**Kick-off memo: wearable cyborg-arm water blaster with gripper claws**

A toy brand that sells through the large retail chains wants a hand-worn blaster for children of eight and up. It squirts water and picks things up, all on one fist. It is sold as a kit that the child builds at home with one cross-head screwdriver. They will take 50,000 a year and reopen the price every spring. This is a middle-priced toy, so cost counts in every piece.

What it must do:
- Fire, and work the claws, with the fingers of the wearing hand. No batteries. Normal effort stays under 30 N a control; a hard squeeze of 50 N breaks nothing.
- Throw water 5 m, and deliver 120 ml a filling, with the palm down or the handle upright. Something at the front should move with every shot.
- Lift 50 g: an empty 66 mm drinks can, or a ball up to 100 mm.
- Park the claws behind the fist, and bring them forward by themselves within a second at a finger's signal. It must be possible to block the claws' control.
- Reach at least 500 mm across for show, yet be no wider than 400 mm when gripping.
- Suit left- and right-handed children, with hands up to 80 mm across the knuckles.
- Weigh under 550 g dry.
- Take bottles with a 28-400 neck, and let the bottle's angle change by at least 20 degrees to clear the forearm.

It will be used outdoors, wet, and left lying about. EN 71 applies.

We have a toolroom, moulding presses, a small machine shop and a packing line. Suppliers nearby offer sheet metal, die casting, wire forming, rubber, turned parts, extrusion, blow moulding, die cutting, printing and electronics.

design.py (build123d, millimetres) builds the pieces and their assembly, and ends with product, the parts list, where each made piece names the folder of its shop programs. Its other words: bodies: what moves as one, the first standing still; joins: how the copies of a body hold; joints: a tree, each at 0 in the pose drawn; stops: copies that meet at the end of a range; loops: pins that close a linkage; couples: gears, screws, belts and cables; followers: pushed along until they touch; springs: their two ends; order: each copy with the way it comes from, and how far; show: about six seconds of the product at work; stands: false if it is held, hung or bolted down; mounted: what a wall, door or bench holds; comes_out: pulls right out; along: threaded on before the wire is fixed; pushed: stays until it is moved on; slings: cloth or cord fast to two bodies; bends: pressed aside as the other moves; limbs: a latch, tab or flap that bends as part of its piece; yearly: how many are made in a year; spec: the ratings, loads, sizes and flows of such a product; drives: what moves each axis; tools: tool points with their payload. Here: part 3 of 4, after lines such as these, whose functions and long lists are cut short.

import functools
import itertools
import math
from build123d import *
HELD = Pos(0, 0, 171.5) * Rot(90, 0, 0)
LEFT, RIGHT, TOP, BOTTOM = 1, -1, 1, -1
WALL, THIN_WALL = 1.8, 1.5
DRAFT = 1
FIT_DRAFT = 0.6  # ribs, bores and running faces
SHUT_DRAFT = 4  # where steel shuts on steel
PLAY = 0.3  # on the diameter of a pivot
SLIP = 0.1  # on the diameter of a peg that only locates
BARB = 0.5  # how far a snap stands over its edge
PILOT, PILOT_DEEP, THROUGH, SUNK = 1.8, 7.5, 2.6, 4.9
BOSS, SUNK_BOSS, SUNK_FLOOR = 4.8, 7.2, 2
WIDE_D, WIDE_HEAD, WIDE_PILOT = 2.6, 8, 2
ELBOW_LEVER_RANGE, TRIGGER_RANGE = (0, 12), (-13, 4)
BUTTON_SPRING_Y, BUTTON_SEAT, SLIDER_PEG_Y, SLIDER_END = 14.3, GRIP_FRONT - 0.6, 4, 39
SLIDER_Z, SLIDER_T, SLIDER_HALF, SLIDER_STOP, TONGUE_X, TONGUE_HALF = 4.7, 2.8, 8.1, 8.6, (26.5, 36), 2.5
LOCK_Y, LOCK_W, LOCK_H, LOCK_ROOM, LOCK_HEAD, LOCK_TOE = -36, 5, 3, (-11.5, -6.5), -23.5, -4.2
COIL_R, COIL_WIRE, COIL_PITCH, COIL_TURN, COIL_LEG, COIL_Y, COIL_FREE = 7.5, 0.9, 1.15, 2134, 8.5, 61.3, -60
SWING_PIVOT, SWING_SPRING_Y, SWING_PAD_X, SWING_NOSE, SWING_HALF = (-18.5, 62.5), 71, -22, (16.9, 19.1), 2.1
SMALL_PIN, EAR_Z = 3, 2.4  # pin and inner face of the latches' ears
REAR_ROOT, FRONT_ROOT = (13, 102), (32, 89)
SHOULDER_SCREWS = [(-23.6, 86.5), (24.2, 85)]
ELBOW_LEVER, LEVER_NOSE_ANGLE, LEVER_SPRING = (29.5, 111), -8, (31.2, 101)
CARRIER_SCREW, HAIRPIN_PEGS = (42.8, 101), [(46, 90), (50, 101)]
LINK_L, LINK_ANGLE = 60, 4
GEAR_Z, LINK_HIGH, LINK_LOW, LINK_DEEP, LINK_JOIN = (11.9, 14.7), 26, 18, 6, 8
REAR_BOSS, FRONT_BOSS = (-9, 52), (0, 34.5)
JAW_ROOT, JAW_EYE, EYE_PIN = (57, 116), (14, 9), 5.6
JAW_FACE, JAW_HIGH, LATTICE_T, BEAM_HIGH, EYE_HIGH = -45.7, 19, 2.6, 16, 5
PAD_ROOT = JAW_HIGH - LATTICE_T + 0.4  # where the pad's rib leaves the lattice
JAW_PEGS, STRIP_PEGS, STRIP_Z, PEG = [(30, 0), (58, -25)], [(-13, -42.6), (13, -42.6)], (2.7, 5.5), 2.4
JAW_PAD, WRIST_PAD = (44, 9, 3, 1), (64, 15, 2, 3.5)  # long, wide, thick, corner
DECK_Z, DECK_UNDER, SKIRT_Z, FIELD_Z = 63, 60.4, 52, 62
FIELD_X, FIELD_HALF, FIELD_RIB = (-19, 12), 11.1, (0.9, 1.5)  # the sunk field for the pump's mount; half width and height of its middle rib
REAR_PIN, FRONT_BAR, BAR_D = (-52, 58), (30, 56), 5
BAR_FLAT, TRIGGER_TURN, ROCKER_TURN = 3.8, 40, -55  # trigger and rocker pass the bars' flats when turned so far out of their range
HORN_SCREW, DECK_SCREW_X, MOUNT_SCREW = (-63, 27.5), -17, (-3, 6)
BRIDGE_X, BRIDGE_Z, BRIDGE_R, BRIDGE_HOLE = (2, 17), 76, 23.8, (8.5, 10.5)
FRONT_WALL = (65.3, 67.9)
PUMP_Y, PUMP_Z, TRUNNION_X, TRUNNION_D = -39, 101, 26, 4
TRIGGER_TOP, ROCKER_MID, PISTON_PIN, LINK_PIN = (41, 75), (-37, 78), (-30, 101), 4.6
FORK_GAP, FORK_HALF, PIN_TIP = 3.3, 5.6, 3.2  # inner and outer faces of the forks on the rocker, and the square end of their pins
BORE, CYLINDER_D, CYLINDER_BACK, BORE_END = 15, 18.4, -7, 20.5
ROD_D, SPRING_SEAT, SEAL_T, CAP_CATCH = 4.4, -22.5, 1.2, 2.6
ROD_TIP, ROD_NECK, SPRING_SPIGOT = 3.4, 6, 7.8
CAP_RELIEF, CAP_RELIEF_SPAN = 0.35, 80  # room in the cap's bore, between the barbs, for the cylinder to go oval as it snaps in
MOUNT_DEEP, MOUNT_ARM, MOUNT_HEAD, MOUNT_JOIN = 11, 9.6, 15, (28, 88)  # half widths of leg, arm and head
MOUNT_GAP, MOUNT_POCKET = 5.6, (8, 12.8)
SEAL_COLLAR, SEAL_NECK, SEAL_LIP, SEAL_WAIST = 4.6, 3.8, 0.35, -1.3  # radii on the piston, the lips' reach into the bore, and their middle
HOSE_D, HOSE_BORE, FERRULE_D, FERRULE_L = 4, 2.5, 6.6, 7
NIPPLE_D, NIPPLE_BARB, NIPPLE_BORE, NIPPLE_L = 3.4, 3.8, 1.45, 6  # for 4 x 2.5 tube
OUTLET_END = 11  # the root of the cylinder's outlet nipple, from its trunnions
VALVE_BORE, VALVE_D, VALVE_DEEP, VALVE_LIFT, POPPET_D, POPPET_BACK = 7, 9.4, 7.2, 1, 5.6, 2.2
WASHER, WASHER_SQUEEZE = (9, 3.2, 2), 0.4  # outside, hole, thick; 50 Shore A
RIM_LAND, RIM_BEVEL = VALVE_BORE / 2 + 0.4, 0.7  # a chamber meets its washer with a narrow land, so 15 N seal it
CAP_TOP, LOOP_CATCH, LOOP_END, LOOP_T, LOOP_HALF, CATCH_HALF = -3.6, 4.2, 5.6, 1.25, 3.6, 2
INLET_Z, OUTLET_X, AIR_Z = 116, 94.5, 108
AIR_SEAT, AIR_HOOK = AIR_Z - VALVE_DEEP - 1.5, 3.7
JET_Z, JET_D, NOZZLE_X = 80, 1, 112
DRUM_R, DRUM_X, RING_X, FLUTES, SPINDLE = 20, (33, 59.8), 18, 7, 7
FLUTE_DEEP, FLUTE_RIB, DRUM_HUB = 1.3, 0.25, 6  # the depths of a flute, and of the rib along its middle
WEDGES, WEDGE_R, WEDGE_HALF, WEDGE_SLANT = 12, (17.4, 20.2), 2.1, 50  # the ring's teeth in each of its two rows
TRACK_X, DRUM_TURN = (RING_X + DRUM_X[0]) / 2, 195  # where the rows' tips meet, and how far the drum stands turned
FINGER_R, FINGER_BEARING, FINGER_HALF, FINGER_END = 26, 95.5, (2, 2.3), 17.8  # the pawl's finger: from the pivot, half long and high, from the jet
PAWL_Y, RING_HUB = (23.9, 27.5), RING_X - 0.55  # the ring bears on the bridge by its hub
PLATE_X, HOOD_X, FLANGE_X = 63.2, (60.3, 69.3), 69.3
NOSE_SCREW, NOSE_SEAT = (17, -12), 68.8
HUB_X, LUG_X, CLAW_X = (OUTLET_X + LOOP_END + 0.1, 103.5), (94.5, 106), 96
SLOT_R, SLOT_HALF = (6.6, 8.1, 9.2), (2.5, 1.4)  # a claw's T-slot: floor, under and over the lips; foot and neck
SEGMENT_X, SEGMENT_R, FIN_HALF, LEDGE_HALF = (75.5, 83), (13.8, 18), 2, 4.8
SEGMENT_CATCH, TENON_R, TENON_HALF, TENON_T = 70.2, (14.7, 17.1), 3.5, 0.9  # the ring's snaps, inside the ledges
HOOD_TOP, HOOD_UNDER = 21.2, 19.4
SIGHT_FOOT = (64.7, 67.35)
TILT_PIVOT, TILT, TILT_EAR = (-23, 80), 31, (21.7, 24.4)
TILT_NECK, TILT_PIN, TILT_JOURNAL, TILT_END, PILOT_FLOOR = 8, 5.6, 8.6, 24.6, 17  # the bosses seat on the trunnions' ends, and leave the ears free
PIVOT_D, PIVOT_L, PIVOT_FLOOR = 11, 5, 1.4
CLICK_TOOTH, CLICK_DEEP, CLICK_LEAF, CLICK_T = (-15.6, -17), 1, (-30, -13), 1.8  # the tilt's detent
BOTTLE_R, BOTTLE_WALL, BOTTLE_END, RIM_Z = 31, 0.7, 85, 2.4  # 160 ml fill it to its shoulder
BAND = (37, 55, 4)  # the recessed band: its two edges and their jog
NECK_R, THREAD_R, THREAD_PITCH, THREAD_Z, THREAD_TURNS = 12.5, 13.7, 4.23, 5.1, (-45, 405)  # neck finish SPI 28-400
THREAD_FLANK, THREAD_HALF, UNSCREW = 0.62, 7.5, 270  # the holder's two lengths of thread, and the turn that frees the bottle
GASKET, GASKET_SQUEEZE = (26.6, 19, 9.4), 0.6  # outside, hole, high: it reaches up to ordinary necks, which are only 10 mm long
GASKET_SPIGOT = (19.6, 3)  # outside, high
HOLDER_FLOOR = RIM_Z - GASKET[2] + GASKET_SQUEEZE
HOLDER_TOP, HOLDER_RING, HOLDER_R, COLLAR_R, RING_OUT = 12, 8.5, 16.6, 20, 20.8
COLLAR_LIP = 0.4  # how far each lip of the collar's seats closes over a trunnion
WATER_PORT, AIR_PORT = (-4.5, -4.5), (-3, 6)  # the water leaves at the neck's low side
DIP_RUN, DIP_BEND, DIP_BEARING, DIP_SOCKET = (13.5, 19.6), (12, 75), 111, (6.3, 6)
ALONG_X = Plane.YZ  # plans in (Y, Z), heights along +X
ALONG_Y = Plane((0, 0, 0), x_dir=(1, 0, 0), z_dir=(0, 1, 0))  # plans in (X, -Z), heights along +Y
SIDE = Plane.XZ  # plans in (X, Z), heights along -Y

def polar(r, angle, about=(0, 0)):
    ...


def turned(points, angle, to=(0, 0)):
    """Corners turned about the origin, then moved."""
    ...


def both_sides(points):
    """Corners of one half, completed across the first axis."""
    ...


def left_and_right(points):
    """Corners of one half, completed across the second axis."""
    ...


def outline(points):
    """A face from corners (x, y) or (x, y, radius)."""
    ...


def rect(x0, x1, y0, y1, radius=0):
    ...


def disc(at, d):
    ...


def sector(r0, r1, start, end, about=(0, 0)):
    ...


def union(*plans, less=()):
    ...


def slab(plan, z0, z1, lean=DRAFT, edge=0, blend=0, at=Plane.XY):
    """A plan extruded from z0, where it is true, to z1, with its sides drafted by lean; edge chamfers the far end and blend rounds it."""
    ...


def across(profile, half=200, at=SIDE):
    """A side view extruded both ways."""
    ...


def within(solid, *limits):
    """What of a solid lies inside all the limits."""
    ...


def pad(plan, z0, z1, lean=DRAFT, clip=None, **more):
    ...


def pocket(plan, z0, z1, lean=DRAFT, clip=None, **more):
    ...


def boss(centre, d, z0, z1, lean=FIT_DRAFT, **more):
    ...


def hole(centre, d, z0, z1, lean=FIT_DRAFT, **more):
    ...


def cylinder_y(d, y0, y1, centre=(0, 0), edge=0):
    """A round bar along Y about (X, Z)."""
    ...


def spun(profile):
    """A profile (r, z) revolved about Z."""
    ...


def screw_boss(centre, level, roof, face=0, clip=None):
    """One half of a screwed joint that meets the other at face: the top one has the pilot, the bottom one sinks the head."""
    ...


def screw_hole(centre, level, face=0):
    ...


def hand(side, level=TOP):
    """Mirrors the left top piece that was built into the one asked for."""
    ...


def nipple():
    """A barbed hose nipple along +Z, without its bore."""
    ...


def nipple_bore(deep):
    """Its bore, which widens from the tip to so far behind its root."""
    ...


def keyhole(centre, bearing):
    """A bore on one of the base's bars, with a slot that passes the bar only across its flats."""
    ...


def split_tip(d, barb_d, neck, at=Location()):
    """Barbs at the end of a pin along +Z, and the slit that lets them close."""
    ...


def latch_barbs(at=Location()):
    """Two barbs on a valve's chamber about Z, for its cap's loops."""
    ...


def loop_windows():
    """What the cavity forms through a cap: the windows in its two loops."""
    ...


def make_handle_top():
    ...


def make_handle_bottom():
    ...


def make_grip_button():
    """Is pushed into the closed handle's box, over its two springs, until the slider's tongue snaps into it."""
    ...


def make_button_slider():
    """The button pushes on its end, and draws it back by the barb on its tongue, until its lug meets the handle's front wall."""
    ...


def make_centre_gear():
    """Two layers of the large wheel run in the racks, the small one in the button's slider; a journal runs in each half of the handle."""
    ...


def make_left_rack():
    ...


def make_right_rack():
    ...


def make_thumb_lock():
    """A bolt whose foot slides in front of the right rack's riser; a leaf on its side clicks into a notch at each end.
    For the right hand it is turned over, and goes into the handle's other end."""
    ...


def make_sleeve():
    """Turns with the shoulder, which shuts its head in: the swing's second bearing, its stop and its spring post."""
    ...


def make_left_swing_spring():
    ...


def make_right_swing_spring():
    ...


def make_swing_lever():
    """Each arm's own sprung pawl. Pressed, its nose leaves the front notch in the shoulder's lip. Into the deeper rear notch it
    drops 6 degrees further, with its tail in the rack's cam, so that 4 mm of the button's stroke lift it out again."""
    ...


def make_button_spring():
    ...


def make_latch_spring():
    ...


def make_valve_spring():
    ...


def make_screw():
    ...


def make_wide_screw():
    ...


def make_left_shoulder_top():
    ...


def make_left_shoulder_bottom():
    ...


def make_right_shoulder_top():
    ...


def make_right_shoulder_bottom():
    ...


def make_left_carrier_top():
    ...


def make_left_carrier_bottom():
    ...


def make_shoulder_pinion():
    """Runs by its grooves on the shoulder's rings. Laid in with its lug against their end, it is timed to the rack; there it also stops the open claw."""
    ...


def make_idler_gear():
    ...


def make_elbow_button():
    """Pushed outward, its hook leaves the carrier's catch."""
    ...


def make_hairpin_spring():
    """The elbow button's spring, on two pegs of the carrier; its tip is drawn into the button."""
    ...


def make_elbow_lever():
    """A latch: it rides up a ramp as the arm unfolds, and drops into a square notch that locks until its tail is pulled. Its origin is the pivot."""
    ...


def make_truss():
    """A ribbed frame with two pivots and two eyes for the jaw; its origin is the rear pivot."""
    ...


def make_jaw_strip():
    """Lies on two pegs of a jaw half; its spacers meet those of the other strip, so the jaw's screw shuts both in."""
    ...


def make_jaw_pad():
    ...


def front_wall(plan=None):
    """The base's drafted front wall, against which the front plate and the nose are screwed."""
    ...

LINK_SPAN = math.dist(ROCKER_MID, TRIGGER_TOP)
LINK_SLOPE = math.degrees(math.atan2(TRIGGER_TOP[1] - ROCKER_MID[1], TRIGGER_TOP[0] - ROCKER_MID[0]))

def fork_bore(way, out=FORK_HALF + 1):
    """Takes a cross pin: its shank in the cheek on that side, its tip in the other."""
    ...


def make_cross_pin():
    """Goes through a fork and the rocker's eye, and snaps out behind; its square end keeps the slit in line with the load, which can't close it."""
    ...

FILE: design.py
def make_drum_pawl(side=LEFT):
    """A hooked lever, shut in between the base's bar and the link's post. Its finger runs between the ring's two rows of wedges:
    pull and return together turn the drum by one tooth, so a shot steps it 30 degrees, and at rest the finger holds it."""
    (bar_x, bar_z), (x, z), (inner, outer), (long, high) = FRONT_BAR, TRIGGER_TOP, PAWL_Y, FINGER_HALF
    finger, bar, post = polar(FINGER_R, FINGER_BEARING, FRONT_BAR), (BAR_D + 0.2) / 2, (LINK_PIN + 0.2) / 2
    plan = [(bar_x - 5, bar_z - 3.4, 1), (bar_x - bar - 0.4, bar_z - 3.4), (bar_x - bar, bar_z - 2.4), (bar_x - bar, bar_z + bar, bar), (bar_x + bar, bar_z + bar, bar),
            (bar_x + bar, bar_z - 2.4), (bar_x + bar + 0.4, bar_z - 3.4), (bar_x + 5, bar_z - 3.4, 1), (bar_x + 5.4, bar_z + 4, 4), (x + 6.4, z - 5, 4),
            (x + 6.4, z + 3.4, 1.5), (x + post + 0.5, z + 3.4), (x + post, z + 2), (x + post, z - post, post), (x - post, z - post, post), (x - post, z + 2),
            (x - post - 0.5, z + 3.4), (33, z + 3.4, 1), (32.4, 74.5, 1), (30, 74.5, 1), (finger[0] + 3.4, finger[1] + 3.4, 3), (finger[0] - 3.4, finger[1] + 3.4, 3),
            (23, 73, 4), (28.5, 66, 3), (bar_x - 5, bar_z + 4.5, 3)]
    bay = [(28, 61, 0.6), (33.6, 61, 0.6), (42.4, 70.4, 0.6), (38.4, 70.4), (35.6, 72.6, 1), (28.2, 72.6, 1), (28.4, 77.6, 0.6),
           (25.4, 77.6, 0.6), (25, 73.6, 2), (30.8, 66, 4)]
    with BuildPart() as pawl:
        pad(plan, outer, inner, FIT_DRAFT, at=SIDE)
        boss(finger, 6, inner, WEDGE_R[1] + 0.5, 8, at=SIDE)
        pad(turned([(long, 0, 0.4), (0, high, 0.3), (-long, 0, 0.4), (0, -high, 0.3)], sum(TRIGGER_RANGE) / 2, finger), WEDGE_R[1] + 0.5, FINGER_END, 0, at=SIDE)
        pocket(bay, outer, inner + WALL, 0, at=SIDE)
        hole(finger, 2.8, outer, inner - 1, at=SIDE)
        hand(side)  # the kit also has the right hand's
    return pawl.part


def make_rocker():
    """Goes onto the base's pin by its keyhole; its eyes take the link and the piston rod. Drawn in (X, Z)."""
    eyes = (ROCKER_MID, PISTON_PIN)
    arm = [(-56.5, 59), (-48, 59), (-44, 70, 4), (-41, 74.5), (-38, 81), (-39.5, 86, 3), (-33.5, 97.5), (-31, 104.5), (-35, 104, 3), (-41.5, 96, 12),
           (-53, 77, 20), (-57.5, 66, 8)]
    bays = [[(-55.6, 64.6), (-48, 64.2), (-46, 70), (-54, 70.4)], [(-53.4, 71.7), (-45.4, 71.3), (-43.4, 75.4), (-43.4, 80), (-49.4, 80)],
            [(-48.6, 81.3), (-42.8, 81.3), (-41.2, 86.2), (-44.6, 87.6)], [(-43.9, 88.8), (-40.6, 87.4), (-36, 96.8), (-36.6, 99.6), (-40.3, 95)]]
    with BuildPart() as rocker:
        pad(union(arm, disc(REAR_PIN, BAR_D + 7.6), *(disc(at, LINK_PIN + 5) for at in eyes),
                  less=[keyhole(REAR_PIN, ROCKER_TURN), *(disc(at, LINK_PIN + PLAY) for at in eyes)]), 0, 3, 0)
        for bay in bays:
            pocket(bay, 3, 1, 0)
        mirror(about=Plane.XY)
    return rocker.part


def mount_reliefs():
    """The ways through a mount for the cylinder's head, its barrel, the link and the field's rib."""
    return [slab(rect(0, 40, 94.5, 112), 0, MOUNT_GAP, SHUT_DRAFT), slab(rect(0, TRUNNION_X - 3, 91.2, 112), 0, CYLINDER_D / 2 + 0.3, SHUT_DRAFT),
            slab(rect(-20, 20, 72, 82.6), 0, 4.8, SHUT_DRAFT), slab(rect(-20, 20, FIELD_Z - 1, FIELD_Z + FIELD_RIB[1] + 0.1), 0, FIELD_RIB[0] + 0.1, 0)]


def mount_pocket(out=112):
    """What a slide forms from above in the mount's head: a stepped pocket in which the trunnion shows, and a notch in the cheek for its end."""
    (inner, outer), r, barrel = MOUNT_POCKET, (TRUNNION_D + 0.6) / 2, CYLINDER_D / 2 + 1.6
    rooms = [(rect(TRUNNION_X - r + 0.6, 34, -outer, -inner, 0.8), 95.6), (rect(20.5, 33, -outer - 0.6, -barrel, 0.6), 93.8),
             (rect(TRUNNION_X - r, TRUNNION_X + r, -MOUNT_HEAD + 1.1, -barrel - 0.5), PUMP_Z - r)]
    first, *others = (slab(plan, floor, out, -FIT_DRAFT, at=ALONG_Y) for plan, floor in rooms)
    return first.fuse(*others)


def mount_window(out=40):
    """What a slide forms from the front: a window into that pocket."""
    inner, outer = MOUNT_POCKET
    return slab(rect(96, 101.6, inner + 0.2, outer - 0.2, 0.6), 33, out, -FIT_DRAFT, at=ALONG_X).cut(mount_pocket())


def mount_half(level):
    """A leg, a slimmer arm and a wide, pocketed head that holds the cylinder by its trunnions; the link passes through. Drawn in (X, Z); TOP is the outer half."""
    toe = FIELD_X[1] - 0.3
    leg = [(-17, FIELD_Z), (-17, 70, 2), (-4, 84), (9, 84), (9, 69, 2), (toe, 67, 1.5), (toe, FIELD_Z)]
    arm = [(-6, 80), (-1.5, 86.6, 3), (17, 90.5), (18, 94.4), (36.4, 94.4), (36, 90, 3), (33.5, 83.3, 2), (12, 83.3, 2), (8, 80)]
    head = [(16, 89, 1), (19.5, 103, 1), (22, 107, 1), (30.5, 107, 1), (35.6, 103.5, 1), (37.4, 92.8, 1)]
    rooms = [([(-15.4, FIELD_Z + 2.8), (-15.4, 69.4, 1), (-3.3, 82.4), (7.4, 82.4), (7.4, FIELD_Z + 2.8)], MOUNT_DEEP),
             ([(-3.3, 81), (-0.5, 85.1, 1.5), (18.4, 89.1), (24.4, 89.5), (24.4, 92.8), (34.6, 92.8), (34.4, 90.2, 1.5), (32.3, 84.9, 1), (11.3, 84.9, 3), (6.6, 81)],
              MOUNT_ARM)]
    axis = (TRUNNION_X, PUMP_Z)
    with BuildPart() as half:
        pad(arm, 0, MOUNT_ARM, FIT_DRAFT, edge=0.5)
        pad(leg, 0, MOUNT_DEEP, FIT_DRAFT, edge=0.8)
        pad(head, 0, MOUNT_HEAD, FIT_DRAFT, edge=0.6)
        for room, deep in rooms:
            pocket(room, 0, deep - 1.6, FIT_DRAFT)
        add([*mount_reliefs(), mount_pocket(), mount_window()], mode=Mode.SUBTRACT)
        hole(axis, TRUNNION_D + PLAY, MOUNT_GAP, MOUNT_POCKET[1] - 1, 0)
        pad(rect(MOUNT_SCREW[0] - 2.4, MOUNT_SCREW[0] + 2.4, FIELD_Z + 0.5, 70.5), MOUNT_SCREW[1] - 2.4, MOUNT_DEEP - 1, -FIT_DRAFT)
        add(slab(disc((MOUNT_SCREW[0], -MOUNT_SCREW[1]), PILOT), FIELD_Z - 1, FIELD_Z + 7.5, 0, at=ALONG_Y), mode=Mode.SUBTRACT)
        screw_boss(MOUNT_JOIN, -level, MOUNT_ARM - 1)
        pad(rect(MOUNT_JOIN[0] - 2, MOUNT_JOIN[0] + 2, 84.4, 93.2), 0, MOUNT_ARM - 1, -FIT_DRAFT)
        screw_hole(MOUNT_JOIN, -level)
        pocket([(-14, 70.4), (-8.4, 76.4), (-8.4, 65), (-14, 65)], MOUNT_DEEP + 1, MOUNT_DEEP - 0.5, 0)  # sunk panel
        hand(LEFT, level)
    return half.part


def make_outer_pump_mount():
    return mount_half(TOP)


def make_inner_pump_mount():
    return mount_half(BOTTOM)


def valve_room(out=0):
    """The chamber of a check valve, with the flow along +Z; three ribs stop the poppet and guide its spring. A core reaches out beyond the rim."""
    ribs = [slab(turned(rect(2.35, 5, -0.6, 0.6), angle), VALVE_DEEP + 1, POPPET_BACK + VALVE_LIFT, FIT_DRAFT) for angle in (0, 120, 240)]
    room = slab(disc((0, 0), VALVE_BORE), -WASHER_SQUEEZE, VALVE_DEEP, FIT_DRAFT).cut(*ribs)
    return room.fuse(slab(disc((0, 0), VALVE_D + 2), -WASHER_SQUEEZE, -out, 0)) if out else room


def washer_seat():
    """A cap's flange, with two loops that snap over a chamber's barbs. They hold the washer against its rim, where it is both the seal and the poppet's seat."""
    r, seat = VALVE_D / 2 + 0.1, -WASHER[2]
    pad(union(disc((0, 0), 2 * r + 1.8), rect(-r - LOOP_T, r + LOOP_T, -LOOP_HALF, LOOP_HALF)), seat, CAP_TOP, 0)
    for way in (1, -1):
        pad(rect(way * r, way * (r + LOOP_T), -LOOP_HALF, LOOP_HALF), seat, LOOP_END, 0.55, edge=0.2)
        pad(sector(WASHER[0] / 2 + 0.1, r + 0.9, way * 90 - 30, way * 90 + 30), seat, -0.1, 0)  # centres the washer, and stops the cap before it is crushed


ON_CAP = Pos(0, 0, CAP_TOP) * Rot(180, 0, 0)


def cap_bore():
    return nipple_bore(-CAP_TOP - WASHER[2]).moved(ON_CAP)


def make_valve_cap():
    with BuildPart() as cap:
        washer_seat()
        add(nipple().moved(ON_CAP))
        add([*loop_windows(), cap_bore()], mode=Mode.SUBTRACT)
    return cap.part


def make_valve_poppet():
    """A raised ring seals on the washer; the stem runs in the washer's hole."""
    r = POPPET_D / 2
    with BuildPart() as poppet:
        add(spun([(0, -1.6), (0.6, -1.6), (0.85, -1.3), (0.85, 0.5), (1.7, 0.5), (2, 0), (2.5, 0), (r, 0.5), (r, POPPET_BACK), (1.6, POPPET_BACK),
                  (1.6, POPPET_BACK + 1.4), (1.2, POPPET_BACK + 1.8), (0, POPPET_BACK + 1.8)]))
    return poppet.part


def flat_ring(outer, inner, thick):
    with BuildPart() as ring:
        with BuildSketch():
            Circle(outer / 2)
            Circle(inner / 2, mode=Mode.SUBTRACT)
        extrude(amount=thick)
    return ring.part


def make_valve_washer():
    return flat_ring(*WASHER)


ON_TOWER, ON_OUTLET = Pos(0, 0, INLET_Z - PUMP_Z) * Rot(180, 0, 0), Pos(OUTLET_END, 0, 0) * ALONG_X.location


def pump_bores():
    """What two slides form in the cylinder: the bore with the outlet's passage, and the inlet valve's chamber."""
    back, end = CYLINDER_BACK - TRUNNION_X, BORE_END - TRUNNION_X
    along = lambda d, x0, x1, lean: slab(disc((0, 0), d), x0, x1, lean, at=ALONG_X)
    bore = along(BORE, end, back, -0.55).fuse(along(CYLINDER_D + 4, back, back - 30, 0), along(3, end, OUTLET_END - 1.5, FIT_DRAFT),
                                              nipple_bore(1.5).moved(ON_OUTLET))
    return [bore, valve_room(30).moved(ON_TOWER).fuse(slab(disc((0, 0), 2.6), INLET_Z - PUMP_Z - VALVE_DEEP, 0, FIT_DRAFT)).cut(bore)]


def make_pump_cylinder():
    """Swings on its trunnions, where its origin is; the inlet valve stands on its head."""
    back, end, rim, r = CYLINDER_BACK - TRUNNION_X, BORE_END - TRUNNION_X, INLET_Z - PUMP_Z + WASHER_SQUEEZE, VALVE_D / 2
    with BuildPart() as cylinder:
        add(spun([(0, back), (CYLINDER_D / 2 - 0.4, back), (CYLINDER_D / 2, back + 0.4), (CYLINDER_D / 2, end + 1.2), (3, end + 2.2),
                  (0, end + 2.2)]).moved(ALONG_X.location))
        add(spun([(0, -3.7), (1.2, -3.7), (r - 0.8, -3.5), (r, -2.7), (r, rim - RIM_BEVEL), (RIM_LAND, rim), (0, rim)]))
        boss((0, 0), FERRULE_D, 0, OUTLET_END, 0, edge=0.3, at=ALONG_X)
        add(nipple().moved(ON_OUTLET))
        latch_barbs(ON_TOWER)
        for way in (1, -1):
            pad([(back + x, way * (CYLINDER_D / 2 + y))
                 for x, y in ((0.5, -0.5), (0.5, -0.2), (2.2, BARB), (CAP_CATCH, BARB), (CAP_CATCH, -0.5))], -1.4, 1.4, 0)  # barb for the cap
            boss((0, 0), TRUNNION_D + 1.2, way * 3.5, way * 5.4, 0, at=SIDE)
            boss((0, 0), TRUNNION_D, way * 5.4, way * (MOUNT_HEAD - 1.5), edge=0.4, at=SIDE)
        add(pump_bores(), mode=Mode.SUBTRACT)
    return cylinder.part


def make_tube_collar():
    """Is slid down the tube and over the nipple's barb; its lip then clamps the tube behind the barb."""
    r, lip, bore = FERRULE_D / 2, 2.15, 2.26
    with BuildPart() as collar:
        add(spun([(lip + 0.2, 0), (r, 0), (r - 0.07, FERRULE_L), (bore + 0.05, FERRULE_L), (bore, 2.8), (lip, 2.5), (lip, 0.5)]))
    return collar.part


def make_cylinder_cap():
    """Guides the rod and seats its spring; its origin is the cylinder's rear end."""
    with BuildPart() as cap:
        pad(union(disc((0, 0), CYLINDER_D + 5), rect(-3.5, 3.5, -12.7, 12.7, 1.5)), 5, -WALL, DRAFT, edge=0.7)
        hole((0, 0), CYLINDER_D + 1.1, 5, CAP_CATCH + 0.6, 15)
        hole((0, 0), CYLINDER_D + 0.1, CAP_CATCH + 0.6, 0, 0)
        boss((0, 0), SPRING_SPIGOT, -WALL, -WALL - 1.2, 0, edge=0.3)
        hole((0, 0), ROD_D + PLAY, 0, -WALL - 1.2, 0)
        for way in (1, -1):
            boss((0, way * 8), 4.4, -WALL, -WALL - 3, 0, blend=1.6)
            pocket(rect(way * (CYLINDER_D / 2 - 0.4), way * (CYLINDER_D / 2 + BARB + 0.25), -1.7, 1.7), CAP_CATCH + 0.05, -WALL, -FIT_DRAFT)  # takes a barb
            relief = sector(CYLINDER_D / 2 - 0.4, (CYLINDER_D + SLIP) / 2 + CAP_RELIEF, *(way * 90 + end * CAP_RELIEF_SPAN / 2 for end in (-1, 1)))
            pocket(relief, 0, 5, -FIT_DRAFT)
    return cap.part


def meeting(a, ra, b, rb):
    """Where a circle about a meets one about b, on the left of the line from a to b."""
    d = math.dist(a, b)
    return polar(ra, math.degrees(math.atan2(b[1] - a[1], b[0] - a[0]) + math.acos((ra * ra + d * d - rb * rb) / (2 * ra * d))), a)


def pump_pose(pull):
    """Rocker angle, cylinder angle and the piston's advance when the trigger is pulled by so many degrees more."""
    bearing = lambda a, b: math.degrees(math.atan2(b[1] - a[1], b[0] - a[0]))
    about = lambda p, centre, angle: polar(math.dist(p, centre), bearing(centre, p) - angle, centre)
    mid = meeting(REAR_PIN, math.dist(REAR_PIN, ROCKER_MID), about(TRIGGER_TOP, FRONT_BAR, pull), LINK_SPAN)
    rock = bearing(REAR_PIN, ROCKER_MID) - bearing(REAR_PIN, mid)
    pin, axis = about(PISTON_PIN, REAR_PIN, rock), (TRUNNION_X, PUMP_Z)
    return rock, -bearing(pin, axis), math.dist(PISTON_PIN, axis) - math.dist(pin, axis)


PISTON_BACK = CYLINDER_BACK - pump_pose(TRIGGER_RANGE[0])[2]  # at rest the piston meets the cap
PISTON_L = BORE_END - pump_pose(TRIGGER_RANGE[1])[2] - SEAL_T - PISTON_BACK  # at the end its seal meets the head


def make_piston_rod():
    """Its origin is the cross pin on which the rocker pushes."""
    seat, back = SPRING_SEAT - PISTON_PIN[0], PISTON_BACK - PISTON_PIN[0]
    with BuildPart() as rod:
        for way in (1, -1):
            pad(rect(-8, seat - 0.5, way * FORK_GAP, way * FORK_HALF), 0, 8, FIT_DRAFT, clip=across(union(disc((0, 0), 13), rect(0, seat, -3, 3))))
        pad(rect(seat - 1.7, seat, -5.4, 5.4), 0, 5, FIT_DRAFT)
        mirror(about=Plane.XY)
        add(fork_bore(LEFT), mode=Mode.SUBTRACT)
        for way, level in itertools.product((1, -1), (TOP, BOTTOM)):  # a slot across each cheek
            pocket(rect(-1, 1, way * (FORK_HALF - 0.5), way * (FORK_HALF + 1)), level * 3.6, level * 8, 0)
        boss((0, 0), SPRING_SPIGOT, seat - 1, seat + 1.5, 3, edge=0.4, at=ALONG_X)
        boss((0, 0), ROD_D, seat - 1, back, 0, at=ALONG_X)
        boss((0, 0), ROD_TIP, back, back + ROD_NECK, 0, at=ALONG_X)
        split_tip(ROD_TIP, ROD_D, ROD_NECK, Plane((back, 0, 0), x_dir=(0, 0, 1), z_dir=(1, 0, 0)).location)
    return rod.part

def make_piston():
    """Two flanges guide it in the bore, and the front one backs the seal, which is stretched over the collar."""
    r, body, front = BORE / 2 - 0.3, BORE / 2 - 2.2, PISTON_L - 3.7
    with BuildPart() as piston:
        add(spun([(0, 0), (r, 0), (r, 1.4), (body, 2.2), (body, front - 1.5), (r, front - 1.2), (r, front), (SEAL_NECK, front + 0.1), (SEAL_NECK, PISTON_L - 2.05),
                  (SEAL_COLLAR, PISTON_L - 2), (SEAL_COLLAR, PISTON_L - 0.4), (SEAL_COLLAR - 0.4, PISTON_L), (0, PISTON_L)]))
        hole((0, 0), ROD_TIP + 0.2, 0, ROD_NECK)
        for way in (1, -1):  # takes the rod's barbs
            pocket(rect(-1.5, 1.5, ROD_NECK - 0.1, ROD_NECK + 2.4), 0, way * 8, -FIT_DRAFT, at=ALONG_X)
        pocket(union(disc((0, 0), 8.2), less=[disc((0, 0), 5.8)]), 0, 4.4)
        hole((0, 0), 4.8, PISTON_L, ROD_NECK + 3.8, DRAFT)
    return piston.part


def make_piston_seal():
    """A rubber cap that stands clear of the bore. Only two thin, free lips touch that, one against the water and one against the air;
    wetted with silicone oil they drag under 2 N, where the spring returns with 7 N at the least."""
    tip, body = BORE / 2 + SEAL_LIP, SEAL_COLLAR + 1
    lips = turned(both_sides([(body, 0.7), (body + 0.8, 0.7), (tip - 0.75, 2.3), (tip, 2), (tip - 0.7, 0)]), 0, (0, SEAL_WAIST))
    with BuildPart() as seal:
        add(spun([(0, SEAL_T), (body - 0.4, SEAL_T), (body, SEAL_T - 0.4), *lips, (body, -3.5), (SEAL_NECK, -3.5), (SEAL_NECK, -2), (SEAL_COLLAR, -2),
                  (SEAL_COLLAR, 0), (0, 0)]))
    return seal.part


# ---- Drum and nose; Z is the jet's axis, X points left and Y up

JET = Plane((0, 0, JET_Z), x_dir=(0, 1, 0), z_dir=(1, 0, 0))
FINS, CLAWS = (30, 150, 270), (90, 210, 330)


def drum_spigot(less):
    """Centres the toothed ring in the drum, and keys it by two lugs."""
    return union(disc((0, 0), 2 * (DRUM_R - 2.6 - less)), rect(1.3 + less - DRUM_R, DRUM_R - 1.3 - less, less - 2, 2 - less))


def make_drum():
    back, front = DRUM_X
    with BuildPart() as drum:
        boss((0, 0), 2 * DRUM_R + 0.6, back, front, DRAFT, edge=0.8)
        pocket(drum_spigot(0), back, back + 2.5, 0)
        hole((0, 0), 2 * DRUM_R - 5.3, back + 2.5, front - THIN_WALL, DRAFT)
        groove = both_sides([(DRUM_R - FLUTE_RIB, 1.4), (DRUM_R - FLUTE_DEEP, 2.3), (DRUM_R - FLUTE_DEEP, 3.6), (DRUM_R + 1, 6)])
        flute = within(slab(groove, back + 2, front + 1, -FIT_DRAFT),
                       across([(-7, back + 3.5), (7, back + 9.5), (7, front + 2), (-7, front + 2)], at=ALONG_X))
        add([flute.rotate(Axis.Z, 180 + 360 * k / FLUTES) for k in range(FLUTES)], mode=Mode.SUBTRACT)
        boss((0, 0), SPINDLE + 3.4, front - 1, front - DRUM_HUB)
        hole((0, 0), SPINDLE + PLAY, front, front - DRUM_HUB)
    return drum.part


def wedge_bearings(row):
    """The ring's teeth in its front row (1) or its rear one (-1), which stands half a pitch further round."""
    return [360 * (k + (row < 0) / 2) / WEDGES for k in range(WEDGES)]


def wedge_slant(row):
    """Tip and heel of a tooth's slanted end, across and along the ring."""
    return (-WEDGE_HALF, TRACK_X), (WEDGE_HALF, TRACK_X + row * 2 * WEDGE_HALF / math.tan(math.radians(WEDGE_SLANT)))


def make_drum_ring():
    """A cup with two rows of wedges, whose slanted ends face each other across the track of the pawl's finger."""
    back, (floor, crest) = DRUM_X[0], WEDGE_R
    with BuildPart() as ring:
        for row, end in ((1, back), (-1, RING_X)):
            tip, heel = wedge_slant(row)
            wedge = slab([(*tip, 0.3), (*heel, 0.3), (WEDGE_HALF - 0.08, end + row), (0.12 - WEDGE_HALF, end + row)], floor - 1, crest + 1, 0, at=ALONG_X)
            rim = slab(disc((0, 0), 2 * crest), TRACK_X - row, end, DRAFT, edge=1.6 * (row < 0))
            add(within(rim, Compound([wedge.rotate(Axis.Z, bearing) for bearing in wedge_bearings(row)])).solids())
            boss((0, 0), 2 * floor, TRACK_X, end)
        pad(drum_spigot(0.1), back, back + 2.4, DRAFT, edge=0.3)
        hole((0, 0), 2 * floor - 3.2, back + 2.4, RING_X + 1.6, DRAFT, blend=0.8)
        boss((0, 0), SPINDLE + 2.8, RING_X + 1, RING_X + 6)
        boss((0, 0), SPINDLE + 2.8, RING_X + 1, RING_HUB, 0)
        hole((0, 0), SPINDLE - 0.55, RING_HUB, RING_X + 6, -FIT_DRAFT)
    return ring.part


def make_front_plate():
    """Carries the drum's spindle; its hood lies over the base's front wall."""
    hood = left_and_right([(24.3, 4.3), (24.3, 10, 3), (14, HOOD_TOP, 4)])
    under = left_and_right([(22.5, -30), (22.5, 9.3, 1.2), (13.2, HOOD_UNDER, 2.2)])
    with BuildPart() as plate:
        for end in HOOD_X:
            pad(hood, PLATE_X, end, FIT_DRAFT)
        pad(left_and_right([(12, -21, 2), (21, -15, 2), (21, 6)]), PLATE_X, FRONT_WALL[1], FIT_DRAFT)
        pocket(under, PLATE_X, HOOD_X[0], -FIT_DRAFT)
        pocket(under, PLATE_X, HOOD_X[1], -FIT_DRAFT, clip=front_wall(rect(FRONT_WALL[0], 90, -30, 30)).moved(JET.location.inverse()))
        for angle in (0, 90, 180, 270):  # windows between four spokes
            pocket(sector(8, 16.5, angle - 33, angle + 33), PLATE_X, FRONT_WALL[1], -FIT_DRAFT)
        boss((0, 0), SPINDLE, PLATE_X, RING_X + 0.3, 0.55, edge=0.5)
        boss((0, 0), SPINDLE + 3, PLATE_X, DRUM_X[1] + 0.3, 0)
        hole((0, 0), SPINDLE - 2.8, FRONT_WALL[1], 39, 0.55)
        hole((0, 0), SPINDLE - 3.4, RING_X, 37.5, 0.55)
        for way in (1, -1):
            boss((way * NOSE_SCREW[0], NOSE_SCREW[1]), BOSS, PLATE_X, DRUM_X[1] + 0.5, 0)
            hole((way * NOSE_SCREW[0], NOSE_SCREW[1]), PILOT, DRUM_X[1], FRONT_WALL[1], 0)
        pocket(left_and_right([(2.75, HOOD_UNDER - 1.6), (2.75, HOOD_UNDER), (1.3, HOOD_UNDER), (1.3, HOOD_TOP + 1)]), SIGHT_FOOT[0] - 0.1, HOOD_X[1],
               -FIT_DRAFT)
    return plate.part


def make_sight():
    """Its foot slides into a T-slot of the hood, which the nose's flange then closes."""
    back, front = SIGHT_FOOT
    with BuildPart() as sight:
        for end in (PLATE_X, 74.5):
            pad(rect(-2.9, 2.9, HOOD_TOP + 0.05, HOOD_TOP + 4.6, 1.2), front, end, FIT_DRAFT, edge=0.4)
        for end in (back, HOOD_X[1]):
            pad(rect(-1.2, 1.2, HOOD_UNDER - 0.1, HOOD_TOP + 0.5), front, end, 0)
        pad(rect(-2.6, 2.6, HOOD_UNDER - 1.4, HOOD_UNDER - 0.1), front, back, 0)
        pocket(rect(-1.6, 1.6, HOOD_TOP + 1.4, HOOD_TOP + 3.3, 0.6), 74.5, PLATE_X + WALL, FIT_DRAFT)
    return sight.part


def nose_reliefs():
    """What the core reaches through the flange: the room behind the hub and its three lugs, and the rooms under the fins for the ring's barbs."""
    room = slab(union(disc((0, 0), 15.2), *(turned(rect(0, SLOT_R[2] + 0.6, -4.1, 4.1, 0.7), angle) for angle in CLAWS)), HUB_X[0], FRONT_WALL[1] - 2, 1 - SHUT_DRAFT)
    return [room, *(slab(turned(rect(*TENON_R, way * (FIN_HALF - 0.7), way * TENON_HALF), angle), SEGMENT_CATCH + 0.1, FRONT_WALL[1] - 2, -FIT_DRAFT)
                    for angle in FINS for way in (1, -1))]


def make_nose():
    """A flange with three fins, which meet in a hub; the nozzle's collar lies on the hub's front, and its cap's loops on the back."""
    fin = [(6, FLANGE_X), (20, FLANGE_X), (19.6, 89, 3), (12, HUB_X[0], 2), (8, HUB_X[1]), (6, HUB_X[1])]
    (floor, lips, over), (foot, neck) = SLOT_R, SLOT_HALF
    with BuildPart() as nose:
        pad(left_and_right([(11, -22, 2), (22.3, -14.5, 2), (22.3, 9, 2), (13, HOOD_UNDER - 0.3, 3)]), FRONT_WALL[1] - 1, FLANGE_X, 0)
        hole((0, 0), 26, FRONT_WALL[0], FLANGE_X, 0)
        for angle in FINS:
            add(within(slab(rect(0, 25, -FIN_HALF, FIN_HALF), FLANGE_X, HUB_X[1] + 1, FIT_DRAFT), across(fin, 5)).rotate(Axis.Z, angle))
            pad(turned(rect(TENON_R[0] - 1.3, TENON_R[1] + 1.3, -LEDGE_HALF, LEDGE_HALF, 0.8), angle), FLANGE_X, SEGMENT_X[0], FIT_DRAFT)  # bears the ring's ends
            for way in (1, -1):
                pocket(turned(rect(*TENON_R, way * FIN_HALF, way * TENON_HALF), angle), SEGMENT_CATCH + 0.1, SEGMENT_X[0], -FIT_DRAFT)
        add([front_wall().moved(JET.location.inverse()), *nose_reliefs()], mode=Mode.SUBTRACT)
        boss((0, 0), VALVE_D + 5, *HUB_X)
        for angle in CLAWS:
            pad(turned(rect(5, over, -3.8, 3.8), angle), HUB_X[0], LUG_X[1], FIT_DRAFT)
            pocket(turned(rect(0, floor + 0.2, -5, 5), angle), HUB_X[1], LUG_X[1], -DRAFT)  # clears the nozzle's collar
            pad(turned(rect(7.2, over, -3.8, 3.8), angle), HUB_X[0], LUG_X[0], FIT_DRAFT)  # stops the claw's foot, and catches its tail
            pocket(turned(both_sides([(floor, foot), (lips, foot), (lips, neck), (over + 1, neck)]), angle), HUB_X[0], LUG_X[1], -FIT_DRAFT)
        pocket(union(disc((0, 0), VALVE_D + 0.2), rect(-VALVE_D / 2 - BARB - 0.3, VALVE_D / 2 + BARB + 0.3, -CATCH_HALF - 0.2, CATCH_HALF + 0.2)), *HUB_X, -FIT_DRAFT)
        for way in (1, -1):
            hole((way * NOSE_SCREW[0], NOSE_SCREW[1]), THROUGH, FRONT_WALL[0], FLANGE_X, 0)
            hole((way * NOSE_SCREW[0], NOSE_SCREW[1]), SUNK, NOSE_SEAT, FLANGE_X, 0)
    return nose.part


def make_ring_segment():
    """A third of the white ring, cored from behind. Its ends lie on the fins' ledges, and snap into them."""
    plan = union(sector(*SEGMENT_R, -58, 58), less=[turned(rect(0, 30, -FIN_HALF, FIN_HALF), way * 60) for way in (1, -1)])
    back, face, tip = SEGMENT_X[0], -FIN_HALF - SLIP / 2, SEGMENT_CATCH - 1.6
    tenon = slab([(face, back), (face, SEGMENT_CATCH), (face + BARB, SEGMENT_CATCH), (face + BARB, SEGMENT_CATCH - 0.3), (face - SLIP, tip), (face - TENON_T, tip),
                  (face - TENON_T, back)], TENON_R[0] + SLIP, TENON_R[1] - SLIP, 0, at=ALONG_X).rotate(Axis.Z, 60)
    with BuildPart() as segment:
        pad(plan, *SEGMENT_X, FIT_DRAFT, edge=0.5)
        add([tenon, tenon.mirror(Plane.XZ)])
        pocket(sector(SEGMENT_R[0] + 1.35, SEGMENT_R[1] - 1.35, -44, 44), back, SEGMENT_X[1] - THIN_WALL, FIT_DRAFT)
    return segment.part


def make_nose_claw():
    """Slides by its T-foot into a lug of the nose."""
    (floor, lips, over), (foot, neck), back, front, catch = SLOT_R, SLOT_HALF, HUB_X[0] + 0.1, LUG_X[1] + 0.3, LUG_X[0] - 0.1
    sole = over + 0.1
    profile = [(11.2, CLAW_X), (13.4, CLAW_X), (14.2, 104, 4), (13.6, 108, 3), (10.2, 112.6, 1.5), (5.6, 112.2, 1), (5.6, 110, 0.7), (8.2, 108.6, 1),
               (8.2, front),
               (sole, front), (sole, back), (11.2, back)]
    tail = [(sole, back + 1), (sole, catch), (over - BARB - 0.05, catch), (over - BARB - 0.05, catch - 0.4), (sole, catch - 1.8), (sole + 1, catch - 1.8),
            (sole + 1, back + 1)]
    with BuildPart() as claw:
        for way in (1, -1):
            pad(profile, 0, way * 3, DRAFT, edge=0.4, at=SIDE)
            pocket([(10.6, 101), (12.5, 101), (12.7, 104.5), (12.2, 107.3), (10.6, 109.2)], way * 3, way * 1.2, 0, at=SIDE)
        add([across(rect(floor + 0.1, lips - 0.1, back, LUG_X[1]), foot - 0.1), across(rect(floor + 0.5, sole + 0.5, back, LUG_X[1]), neck - 0.1),
             across(tail, neck - 0.1)])
    return claw.part


def nozzle_core(out=0):
    """The outlet valve's chamber, and the cone that leads to the jet's hole."""
    floor = OUTLET_X + VALVE_DEEP
    return valve_room(out).moved(Pos(0, 0, OUTLET_X)).fuse(spun([(0, floor), (1.7, floor), (1.6, NOZZLE_X - 5), (JET_D / 2, NOZZLE_X - 1.2),
                                                                 (JET_D / 2, NOZZLE_X), (0, NOZZLE_X)]))


def make_nozzle():
    r, rim, collar = VALVE_D / 2, OUTLET_X - WASHER_SQUEEZE, HUB_X[1]
    with BuildPart() as nozzle:
        add(spun([(0, rim), (RIM_LAND, rim), (r, rim + RIM_BEVEL), (r, collar - 0.03), (r + 1.5, collar), (r + 1.5, collar + 1.4), (r + 1, collar + 1.8),
                  (r - 0.6, collar + 2), (r - 0.6, 107), (3.3, 107.8), (2.3, NOZZLE_X - 0.1, 0.6), (JET_D / 2, NOZZLE_X), (0, NOZZLE_X)]))
        latch_barbs(Pos(0, 0, OUTLET_X))
        add(nozzle_core(), mode=Mode.SUBTRACT)
    return nozzle.part


# ---- Bottle and its holder; Z is the bottle's axis

CRADLE = Plane((TILT_PIVOT[0], 0, TILT_PIVOT[1]), x_dir=(math.sin(math.radians(TILT)), 0, math.cos(math.radians(TILT))),
               z_dir=(-math.cos(math.radians(TILT)), 0, math.sin(math.radians(TILT))))


def neck_thread():
    """A buttress thread, whose flat flank faces the bottle's shoulder."""
    first, last = THREAD_TURNS
    section = outline([(NECK_R - 0.3, -1.3), (THREAD_R, -0.3), (THREAD_R, THREAD_FLANK - 0.2), (NECK_R - 0.3, THREAD_FLANK + 0.05)]).moved(SIDE.location)
    ridge = Solid.sweep(section, Wire([Edge.make_helix(THREAD_PITCH, THREAD_PITCH * (last - first) / 360, NECK_R)]), is_frenet=True)
    return ridge.moved(Pos(0, 0, THREAD_Z + THREAD_PITCH * first / 360) * Rot(0, 0, first))


def bottle_body(less):
    """The bottle's outside, or with less its inside."""
    r, neck, end, (low, high, jog) = BOTTLE_R - less, NECK_R - less, BOTTLE_END - less, BAND
    shoulder = HOLDER_TOP + 0.6 + less
    body = spun([(0, RIM_Z - 20 * bool(less)), (neck, RIM_Z - 20 * bool(less)), (neck, shoulder, 0.5 + less), (r - 9.5, shoulder + 1, 3 - less),
                 (r, 23 + less / 2, 3 - less), (r, BOTTLE_END - 10 - less / 2, 3 - less), (r - 9.5, end, 3 - less), (12, end, 8), (6, end - 2, 8),
                 (0, end - 2)])
    edge = lambda z, step: [(-40, z), (-13, z), (-9, z + step), (9, z + step), (13, z), (40, z)]
    band = across(edge(low - less, -jog) + edge(high + less, -jog)[::-1]).cut(slab(disc((0, 0), 2 * r - 1.4), 0, 99, 0))
    return body.cut(band) if less else body.cut(band).fuse(neck_thread())


def make_bottle():
    with BuildPart() as bottle:
        add(bottle_body(0))
        add(bottle_body(BOTTLE_WALL), mode=Mode.SUBTRACT)
    return bottle.part


def holder_reliefs():
    """What the core forms: the socket, and the flats over the trunnions."""
    return [slab(disc((0, 0), 2 * THREAD_R + 0.5), HOLDER_FLOOR, HOLDER_TOP, -FIT_DRAFT),
            *(within(slab(rect(-6, 6, way * (HOLDER_R - 1.1), way * 30), 0, HOLDER_TOP, -FIT_DRAFT), slab(rect(-4.5, 4.5, -26, 26), 0, HOLDER_TOP, -SHUT_DRAFT))
              for way in (1, -1))]


def thread_lengths(low, high, out):
    """Two opposite blocks beside the neck, from the level low (the floor, if none) to the level high over the thread's flank."""
    rise = THREAD_PITCH * math.asin(THREAD_HALF / (NECK_R + 0.4)) / math.tau
    blocks = []
    for angle in (0, 180):
        z = THREAD_Z + THREAD_FLANK + THREAD_PITCH * angle / 360
        foot = [(way * THREAD_HALF, HOLDER_FLOOR if low is None else z + low + way * rise) for way in (-1, 1)]
        block = slab([*foot, *((way * THREAD_HALF, z + high + way * rise) for way in (1, -1))], 9, out, 0, at=ALONG_X)
        blocks.append(block.cut(slab(disc((0, 0), 2 * NECK_R + 0.4), HOLDER_FLOOR - 1, HOLDER_TOP, 0)).rotate(Axis.Z, angle))
    return blocks


def thread_windows(out=HOLDER_R + 1):
    """What two slides form under the holder's thread; the collar covers them."""
    return thread_lengths(None, 0, out)


def on_port(at):
    return Pos(*at, HOLDER_FLOOR - WALL) * Rot(180, 0, 0)


def port_bores():
    return [nipple_bore(WALL).moved(on_port(at)) for at in (WATER_PORT, AIR_PORT)]


def make_bottle_holder():
    """A screw socket on two trunnions. Its floor has the nipples for water and air, the dip tube's socket, and a spigot over which the gasket is stretched."""
    floor = HOLDER_FLOOR - WALL
    with BuildPart() as holder:
        boss((0, 0), 2 * HOLDER_R + 0.4, HOLDER_RING, floor + 2.8, DRAFT)
        boss((0, 0), 2 * HOLDER_R - 0.2, floor + 2.8, floor, 0, edge=0.2)
        boss((0, 0), 2 * RING_OUT, HOLDER_RING, HOLDER_TOP, DRAFT, edge=0.6)
        add([*holder_reliefs(), *thread_windows()], mode=Mode.SUBTRACT)
        add(thread_lengths(0, 1.6, THREAD_R + 0.5))
        spigot, high = GASKET_SPIGOT
        pad(union(disc((0, 0), spigot), less=[disc((0, 0), spigot - 2.4)]), HOLDER_FLOOR, HOLDER_FLOOR + high, 0, edge=0.3)
        boss(WATER_PORT, DIP_SOCKET[0], HOLDER_FLOOR, HOLDER_FLOOR + DIP_SOCKET[1], edge=0.2)
        hole(WATER_PORT, HOSE_D - 0.1, HOLDER_FLOOR, HOLDER_FLOOR + DIP_SOCKET[1], -0.55)
        for way in (1, -1):
            add([cylinder_y(TILT_NECK, way * 14.5, way * (TILT_EAR[0] - 0.2)), cylinder_y(TILT_PIN, way * 20, way * TILT_END, edge=0.3)])
            add(cylinder_y(WIDE_PILOT, way * PILOT_FLOOR, way * 25), mode=Mode.SUBTRACT)
        for at in (WATER_PORT, AIR_PORT):
            add(nipple().moved(on_port(at)))
        add(port_bores(), mode=Mode.SUBTRACT)
    return holder.part


def make_pivot_boss():
    """Is screwed onto a trunnion of the holder. Its journal fills the ear's bore, and can't pass the slot through which the trunnion came in."""
    with BuildPart() as pivot:
        boss((0, 0), PIVOT_D, 0, PIVOT_L, DRAFT, blend=0.6)
        boss((0, 0), TILT_JOURNAL, 0, TILT_EAR[0] - TILT_END, 0, edge=0.3)
        hole((0, 0), TILT_PIN + SLIP, 0, TILT_EAR[0] - TILT_END, 0)
        hole((0, 0), WIDE_D + 0.3, 0, PIVOT_FLOOR, 0)
        hole((0, 0), WIDE_HEAD + 0.2, PIVOT_FLOOR, PIVOT_L, -FIT_DRAFT)
    return pivot.part


def collar_notches(out=COLLAR_R + 2):
    """What two slides form: seats that snap round the holder's trunnions, as the collar gives."""
    r = TILT_NECK / 2
    seat = union(disc((0, 0), 2 * r + 0.2), left_and_right([(r - COLLAR_LIP, 0), (r - COLLAR_LIP, 3), (r + 0.8, HOLDER_RING + 1)]))
    return [slab(seat, -way * 14, -way * out, 0, at=SIDE) for way in (1, -1)]


def make_holder_collar():
    floor, ring = HOLDER_FLOOR - WALL, HOLDER_RING
    with BuildPart() as collar:
        boss((0, 0), 2 * COLLAR_R, ring, floor - WALL, DRAFT, edge=1)
        hole((0, 0), 2 * COLLAR_R - 2 * THIN_WALL, ring, floor + 2.8, DRAFT)
        hole((0, 0), 2 * HOLDER_R, floor + 2.8, floor, 0)
        hole((0, 0), 24, floor, floor - WALL, 0)
        add(collar_notches(), mode=Mode.SUBTRACT)
        pad(rect(CLICK_TOOTH[0], CLICK_TOOTH[0] + 2.9, -2.5, 2.5), CLICK_TOOTH[1], floor - WALL, -FIT_DRAFT)  # its outer edge is the detent's tooth
        for angle in (-28, 28):
            pocket(turned(rect(COLLAR_R - 0.7, 25, -1.5, 1.5), angle), 2, floor - 3, -DRAFT)
    return collar.part


def make_bottle_gasket():
    return flat_ring(*GASKET)


def air_valve_core(out=0):
    """The air valve's chamber, and the bore of its nipple."""
    floor = AIR_Z - AIR_SEAT
    return valve_room(out).fuse(nipple_bore(floor - VALVE_DEEP).moved(Pos(0, 0, floor)))


def make_air_valve_body():
    """Stands on the base's bridge."""
    r, floor = VALVE_D / 2, AIR_Z - AIR_SEAT
    catch = floor + AIR_HOOK + 0.1
    hook = [(r - 0.95, floor - 1), (r - 0.05, floor - 1), (r - 0.05, catch), (r + BARB, catch), (r + BARB, catch + 0.4), (r - 0.05, catch + 1.9),
            (r - 0.95, catch + 1.9)]
    with BuildPart() as body:
        add(spun([(0, -WASHER_SQUEEZE), (RIM_LAND, -WASHER_SQUEEZE), (r, RIM_BEVEL - WASHER_SQUEEZE), (r, floor), (0, floor)]))
        add(nipple().moved(Pos(0, 0, floor)))
        latch_barbs()
        add([across([(way * x, z) for x, z in hook], 1.3) for way in (1, -1)])
        add(air_valve_core(), mode=Mode.SUBTRACT)
    return body.part


def make_air_valve_knob():
    """The air valve's cap; a pin through its hole frees a poppet that sticks."""
    with BuildPart() as knob:
        washer_seat()
        pad(union(disc((0, 0), 15.6), *(turned(rect(5, 8.8, -1.5, 1.5, 0.6), angle) for angle in (90, 210, 330))), CAP_TOP, CAP_TOP - 2, 0, edge=0.4)
        add(loop_windows(), mode=Mode.SUBTRACT)
        for angle in (90, 270):
            pocket(sector(2, 5.4, angle - 40, angle + 40), CAP_TOP - 2, CAP_TOP - 1, 0)
        hole((0, 0), 1.5, -WASHER[2], CAP_TOP - 2, -DRAFT)
    return knob.part


# ---- Tubes

def hose(start, through, end):
    """Soft tube between two nipples, which are given by their places; its ends are drawn as they are stretched over them."""
    (a, leaving), (b, entering) = ((place.position, Plane(place).z_dir) for place in (start, end))
    points = [a + leaving * (FERRULE_L + 0.5), *map(Vector, through), b + entering * (FERRULE_L + 0.5)]
    first, last = a + leaving * (NIPPLE_L + 0.3), b + entering * (NIPPLE_L + 0.3)
    run = list(itertools.accumulate(((q - p).length for p, q in zip(points, points[1:])), initial=0))
    path = Wire([Edge.make_line(first, points[0]), Edge.make_spline(points, [leaving, -entering], parameters=run, scale=False), Edge.make_line(points[-1], last)])
    skins = [Shell.sweep(Wire.make_circle(d / 2, Plane(first, z_dir=leaving)), path) for d in (HOSE_D, HOSE_BORE)]
    rims = lambda at: [Wire([min(skin.edges(), key=lambda e: (e.bounding_box().center() - at).length)]) for skin in skins]
    inner = NIPPLE_D / 2 - 0.05
    outer = math.sqrt(inner ** 2 + (HOSE_D ** 2 - HOSE_BORE ** 2) / 4)
    cuff = spun([(inner, 0), (outer, 0), (outer, NIPPLE_L), (HOSE_D / 2 - 0.2, FERRULE_L), (HOSE_BORE / 2 + 0.1, FERRULE_L), (inner, NIPPLE_L)])
    with BuildPart() as tube:
        add(Solid(Shell([*skins[0].faces(), *skins[1].faces(), *(Face(rim, [bore]) for rim, bore in (rims(first), rims(last)))])))
        add([cuff.moved(start), cuff.moved(end)])
    return tube.part


PUMP_PLACE, AIR_PLACE = Pos(TRUNNION_X, PUMP_Y, PUMP_Z), Pos(*BRIDGE_HOLE, AIR_Z) * Rot(180, 0, 0)
NIPPLES = {"Feed": (CRADLE.location * on_port(WATER_PORT), PUMP_PLACE * ON_TOWER * ON_CAP),
           "Jet": (PUMP_PLACE * ON_OUTLET, JET.location * Pos(0, 0, OUTLET_X) * ON_CAP),
           "Air": (CRADLE.location * on_port(AIR_PORT), AIR_PLACE * Pos(0, 0, AIR_Z - AIR_SEAT))}


def make_feed_tube():
    start, end = NIPPLES["Feed"]
    return hose(start, [(-5.4, -5.3, 65.9), (1.1, -6, 67.8), (9.1, -9.9, 92.3), (10.9, -12.6, 121), (18.4, -25.6, 139.4), (23.9, -35.3, 136.5)], end)


def make_jet_tube():
    start, end = NIPPLES["Jet"]
    return hose(start, [(63.1, -39.7, 96.6), (75.9, -35, 83.5), (75.6, -25.8, 75.9), (71.7, -9.6, 77.1), (76, -2.5, 79.2)], end)


def make_air_tube():
    start, end = NIPPLES["Air"]
    return hose(start, [(-4.2, 7.3, 63.8), (3, 10.7, 62.3), (9.8, 14.1, 66.9), (12.1, 14.7, 74.3)], end)


def dip_path():
    """From the holder's floor through the neck, and round to the bottle's shoulder."""
    (first, last), (radius, angle) = DIP_RUN, DIP_BEND
    arc = [polar(radius, 180 - turn, (radius, first)) for turn in (0, angle / 2, angle)]
    line = [Edge.make_line((0, 0), arc[0]), Edge.make_three_point_arc(*arc), Edge.make_line(arc[2], polar(last, 90 - angle, arc[2]))]
    return Wire(line).moved(Pos(*WATER_PORT, HOLDER_FLOOR) * Rot(0, 0, DIP_BEARING) * SIDE.location)


def make_dip_tube():
    """Its mouth lies low both with the palm down and with the handle upright, thumb up; it springs straight to pass the bottle's neck."""
    with BuildPart() as tube:
        with BuildSketch(Plane((*WATER_PORT, HOLDER_FLOOR))):
            Circle(HOSE_D / 2)
            Circle(HOSE_BORE / 2, mode=Mode.SUBTRACT)
        sweep(path=dip_path())
    return tube.part


# ---- Assembly

SIDES, LEVELS = (LEFT, RIGHT), (TOP, BOTTOM)
UPRIGHT = Rot(90, 0, 0)  # for pieces drawn in (X, Z)


def at(x=0, y=0, z=0):
    return HELD * Pos(x, y, z)


def aimed(point, way):
    """A piece whose Z points this way."""
    return HELD * Plane(point, z_dir=way).location


def rolled(side):
    """Pieces that serve both arms are turned over for the right one."""
    return HELD * Rot(90 - 90 * side, 0, 0)


def link_place(side, root):
    return at(root[0], side * root[1]) * Rot(0, 0, -side * LINK_ANGLE)


def jaw_place(side):
    return at(JAW_ROOT[0], side * JAW_ROOT[1])


def pad_place(side, level):
    lean = math.radians(FIT_DRAFT)
    z = STRIP_Z[1] + 0.2 + JAW_PAD[1] / 2
    y = JAW_FACE + 0.3 + (PAD_ROOT - z) * math.tan(lean)
    return jaw_place(side) * Plane((19.7 + JAW_PAD[0] / 2, side * y, level * z), x_dir=(1, 0, 0), z_dir=(0, -side, -level * math.tan(lean))).location


def arm_screws(side):
    """Each arm's screws go in from the palm side."""
    boss_at = lambda root, where: turned([where], -LINK_ANGLE, root)[0]
    seats = [*((p, -SUNK_FLOOR) for p in SHOULDER_SCREWS), (CARRIER_SCREW, -SUNK_FLOOR), (ELBOW_LEVER, -SUNK_FLOOR - EAR_Z),
             (boss_at(REAR_ROOT, REAR_BOSS), LINK_JOIN - SUNK_FLOOR), (boss_at(FRONT_ROOT, FRONT_BOSS), LINK_JOIN - SUNK_FLOOR), (JAW_ROOT, -SUNK_FLOOR)]
    return [aimed((x, side * y, z), (0, 0, -1)) for (x, y), z in seats]


LINK_PLACE = at(ROCKER_MID[0], PUMP_Y, ROCKER_MID[1]) * Rot(0, -LINK_SLOPE, 0)
ON_JET, IN_CRADLE = HELD * JET.location, HELD * CRADLE.location
ON_PUMP = HELD * PUMP_PLACE
VALVES = {"inlet": ((TRUNNION_X, PUMP_Y, INLET_Z), (0, 0, -1)), "outlet": ((OUTLET_X, 0, JET_Z), (1, 0, 0)), "air": ((*BRIDGE_HOLE, AIR_Z), (0, 0, -1))}
IN_VALVE = {"inlet": ON_PUMP * ON_TOWER, "outlet": ON_JET * Pos(0, 0, OUTLET_X), "air": HELD * AIR_PLACE}

if __name__ == "__main__":
    screw, wide_screw, latch_spring, button_spring, sleeve = make_screw(), make_wide_screw(), make_latch_spring(), make_button_spring(), make_sleeve()
    swing_lever, pinion, idler = make_swing_lever(), make_shoulder_pinion(), make_idler_gear()
    elbow_button, hairpin, elbow_lever = make_elbow_button(), make_hairpin_spring(), make_elbow_lever()
    truss, jaw_strip, jaw_pad, segment, claw = make_truss(), make_jaw_strip(), make_jaw_pad(), make_ring_segment(), make_nose_claw()
    cross_pin, valve_cap, poppet, washer, valve_spring = make_cross_pin(), make_valve_cap(), make_valve_poppet(), make_valve_washer(), make_valve_spring()
    tube_collar, pivot_boss = make_tube_collar(), make_pivot_boss()
    assembly = Compound(children=[
        HELD * make_handle_bottom(),  # Handle bottom-1
        HELD * make_handle_top(),  # Handle top-1
        HELD * make_grip_button(),  # Grip button-1
        at(z=SLIDER_Z) * make_button_slider(),  # Button slider-1
        *[aimed((BUTTON_SEAT, side * BUTTON_SPRING_Y, 0), (1, 0, 0)) * button_spring for side in SIDES],  # Button spring
        HELD * make_centre_gear(),  # Centre gear-1
        HELD * make_left_rack(),  # Left rack-1
        HELD * Rot(0, 0, 180) * make_right_rack(),  # Right rack-1
        at(y=LOCK_Y) * make_thumb_lock(),  # Thumb lock-1
        *[rolled(side) * sleeve for side in SIDES],  # Sleeve
        at(y=COIL_Y) * Rot(-90, 0, 0) * make_left_swing_spring(),  # Left swing spring-1
        at(y=-COIL_Y) * Rot(90, 0, 0) * make_right_swing_spring(),  # Right swing spring-1
        *[rolled(side) * swing_lever for side in SIDES],  # Swing lever
        *[aimed((SWING_PAD_X, side * SWING_SPRING_Y, 0), (1, 0, 0)) * latch_spring for side in SIDES],  # Latch spring
        *[aimed((LEVER_SPRING[0], side * LEVER_SPRING[1], 0), (1, 0, 0)) * latch_spring for side in SIDES],  # Latch spring
        HELD * make_left_shoulder_top(),  # Left shoulder top-1
        HELD * make_left_shoulder_bottom(),  # Left shoulder bottom-1
        HELD * make_right_shoulder_top(),  # Right shoulder top-1
        HELD * make_right_shoulder_bottom(),  # Right shoulder bottom-1
        HELD * make_left_carrier_top(),  # Left carrier top-1
        HELD * make_left_carrier_bottom(),  # Left carrier bottom-1
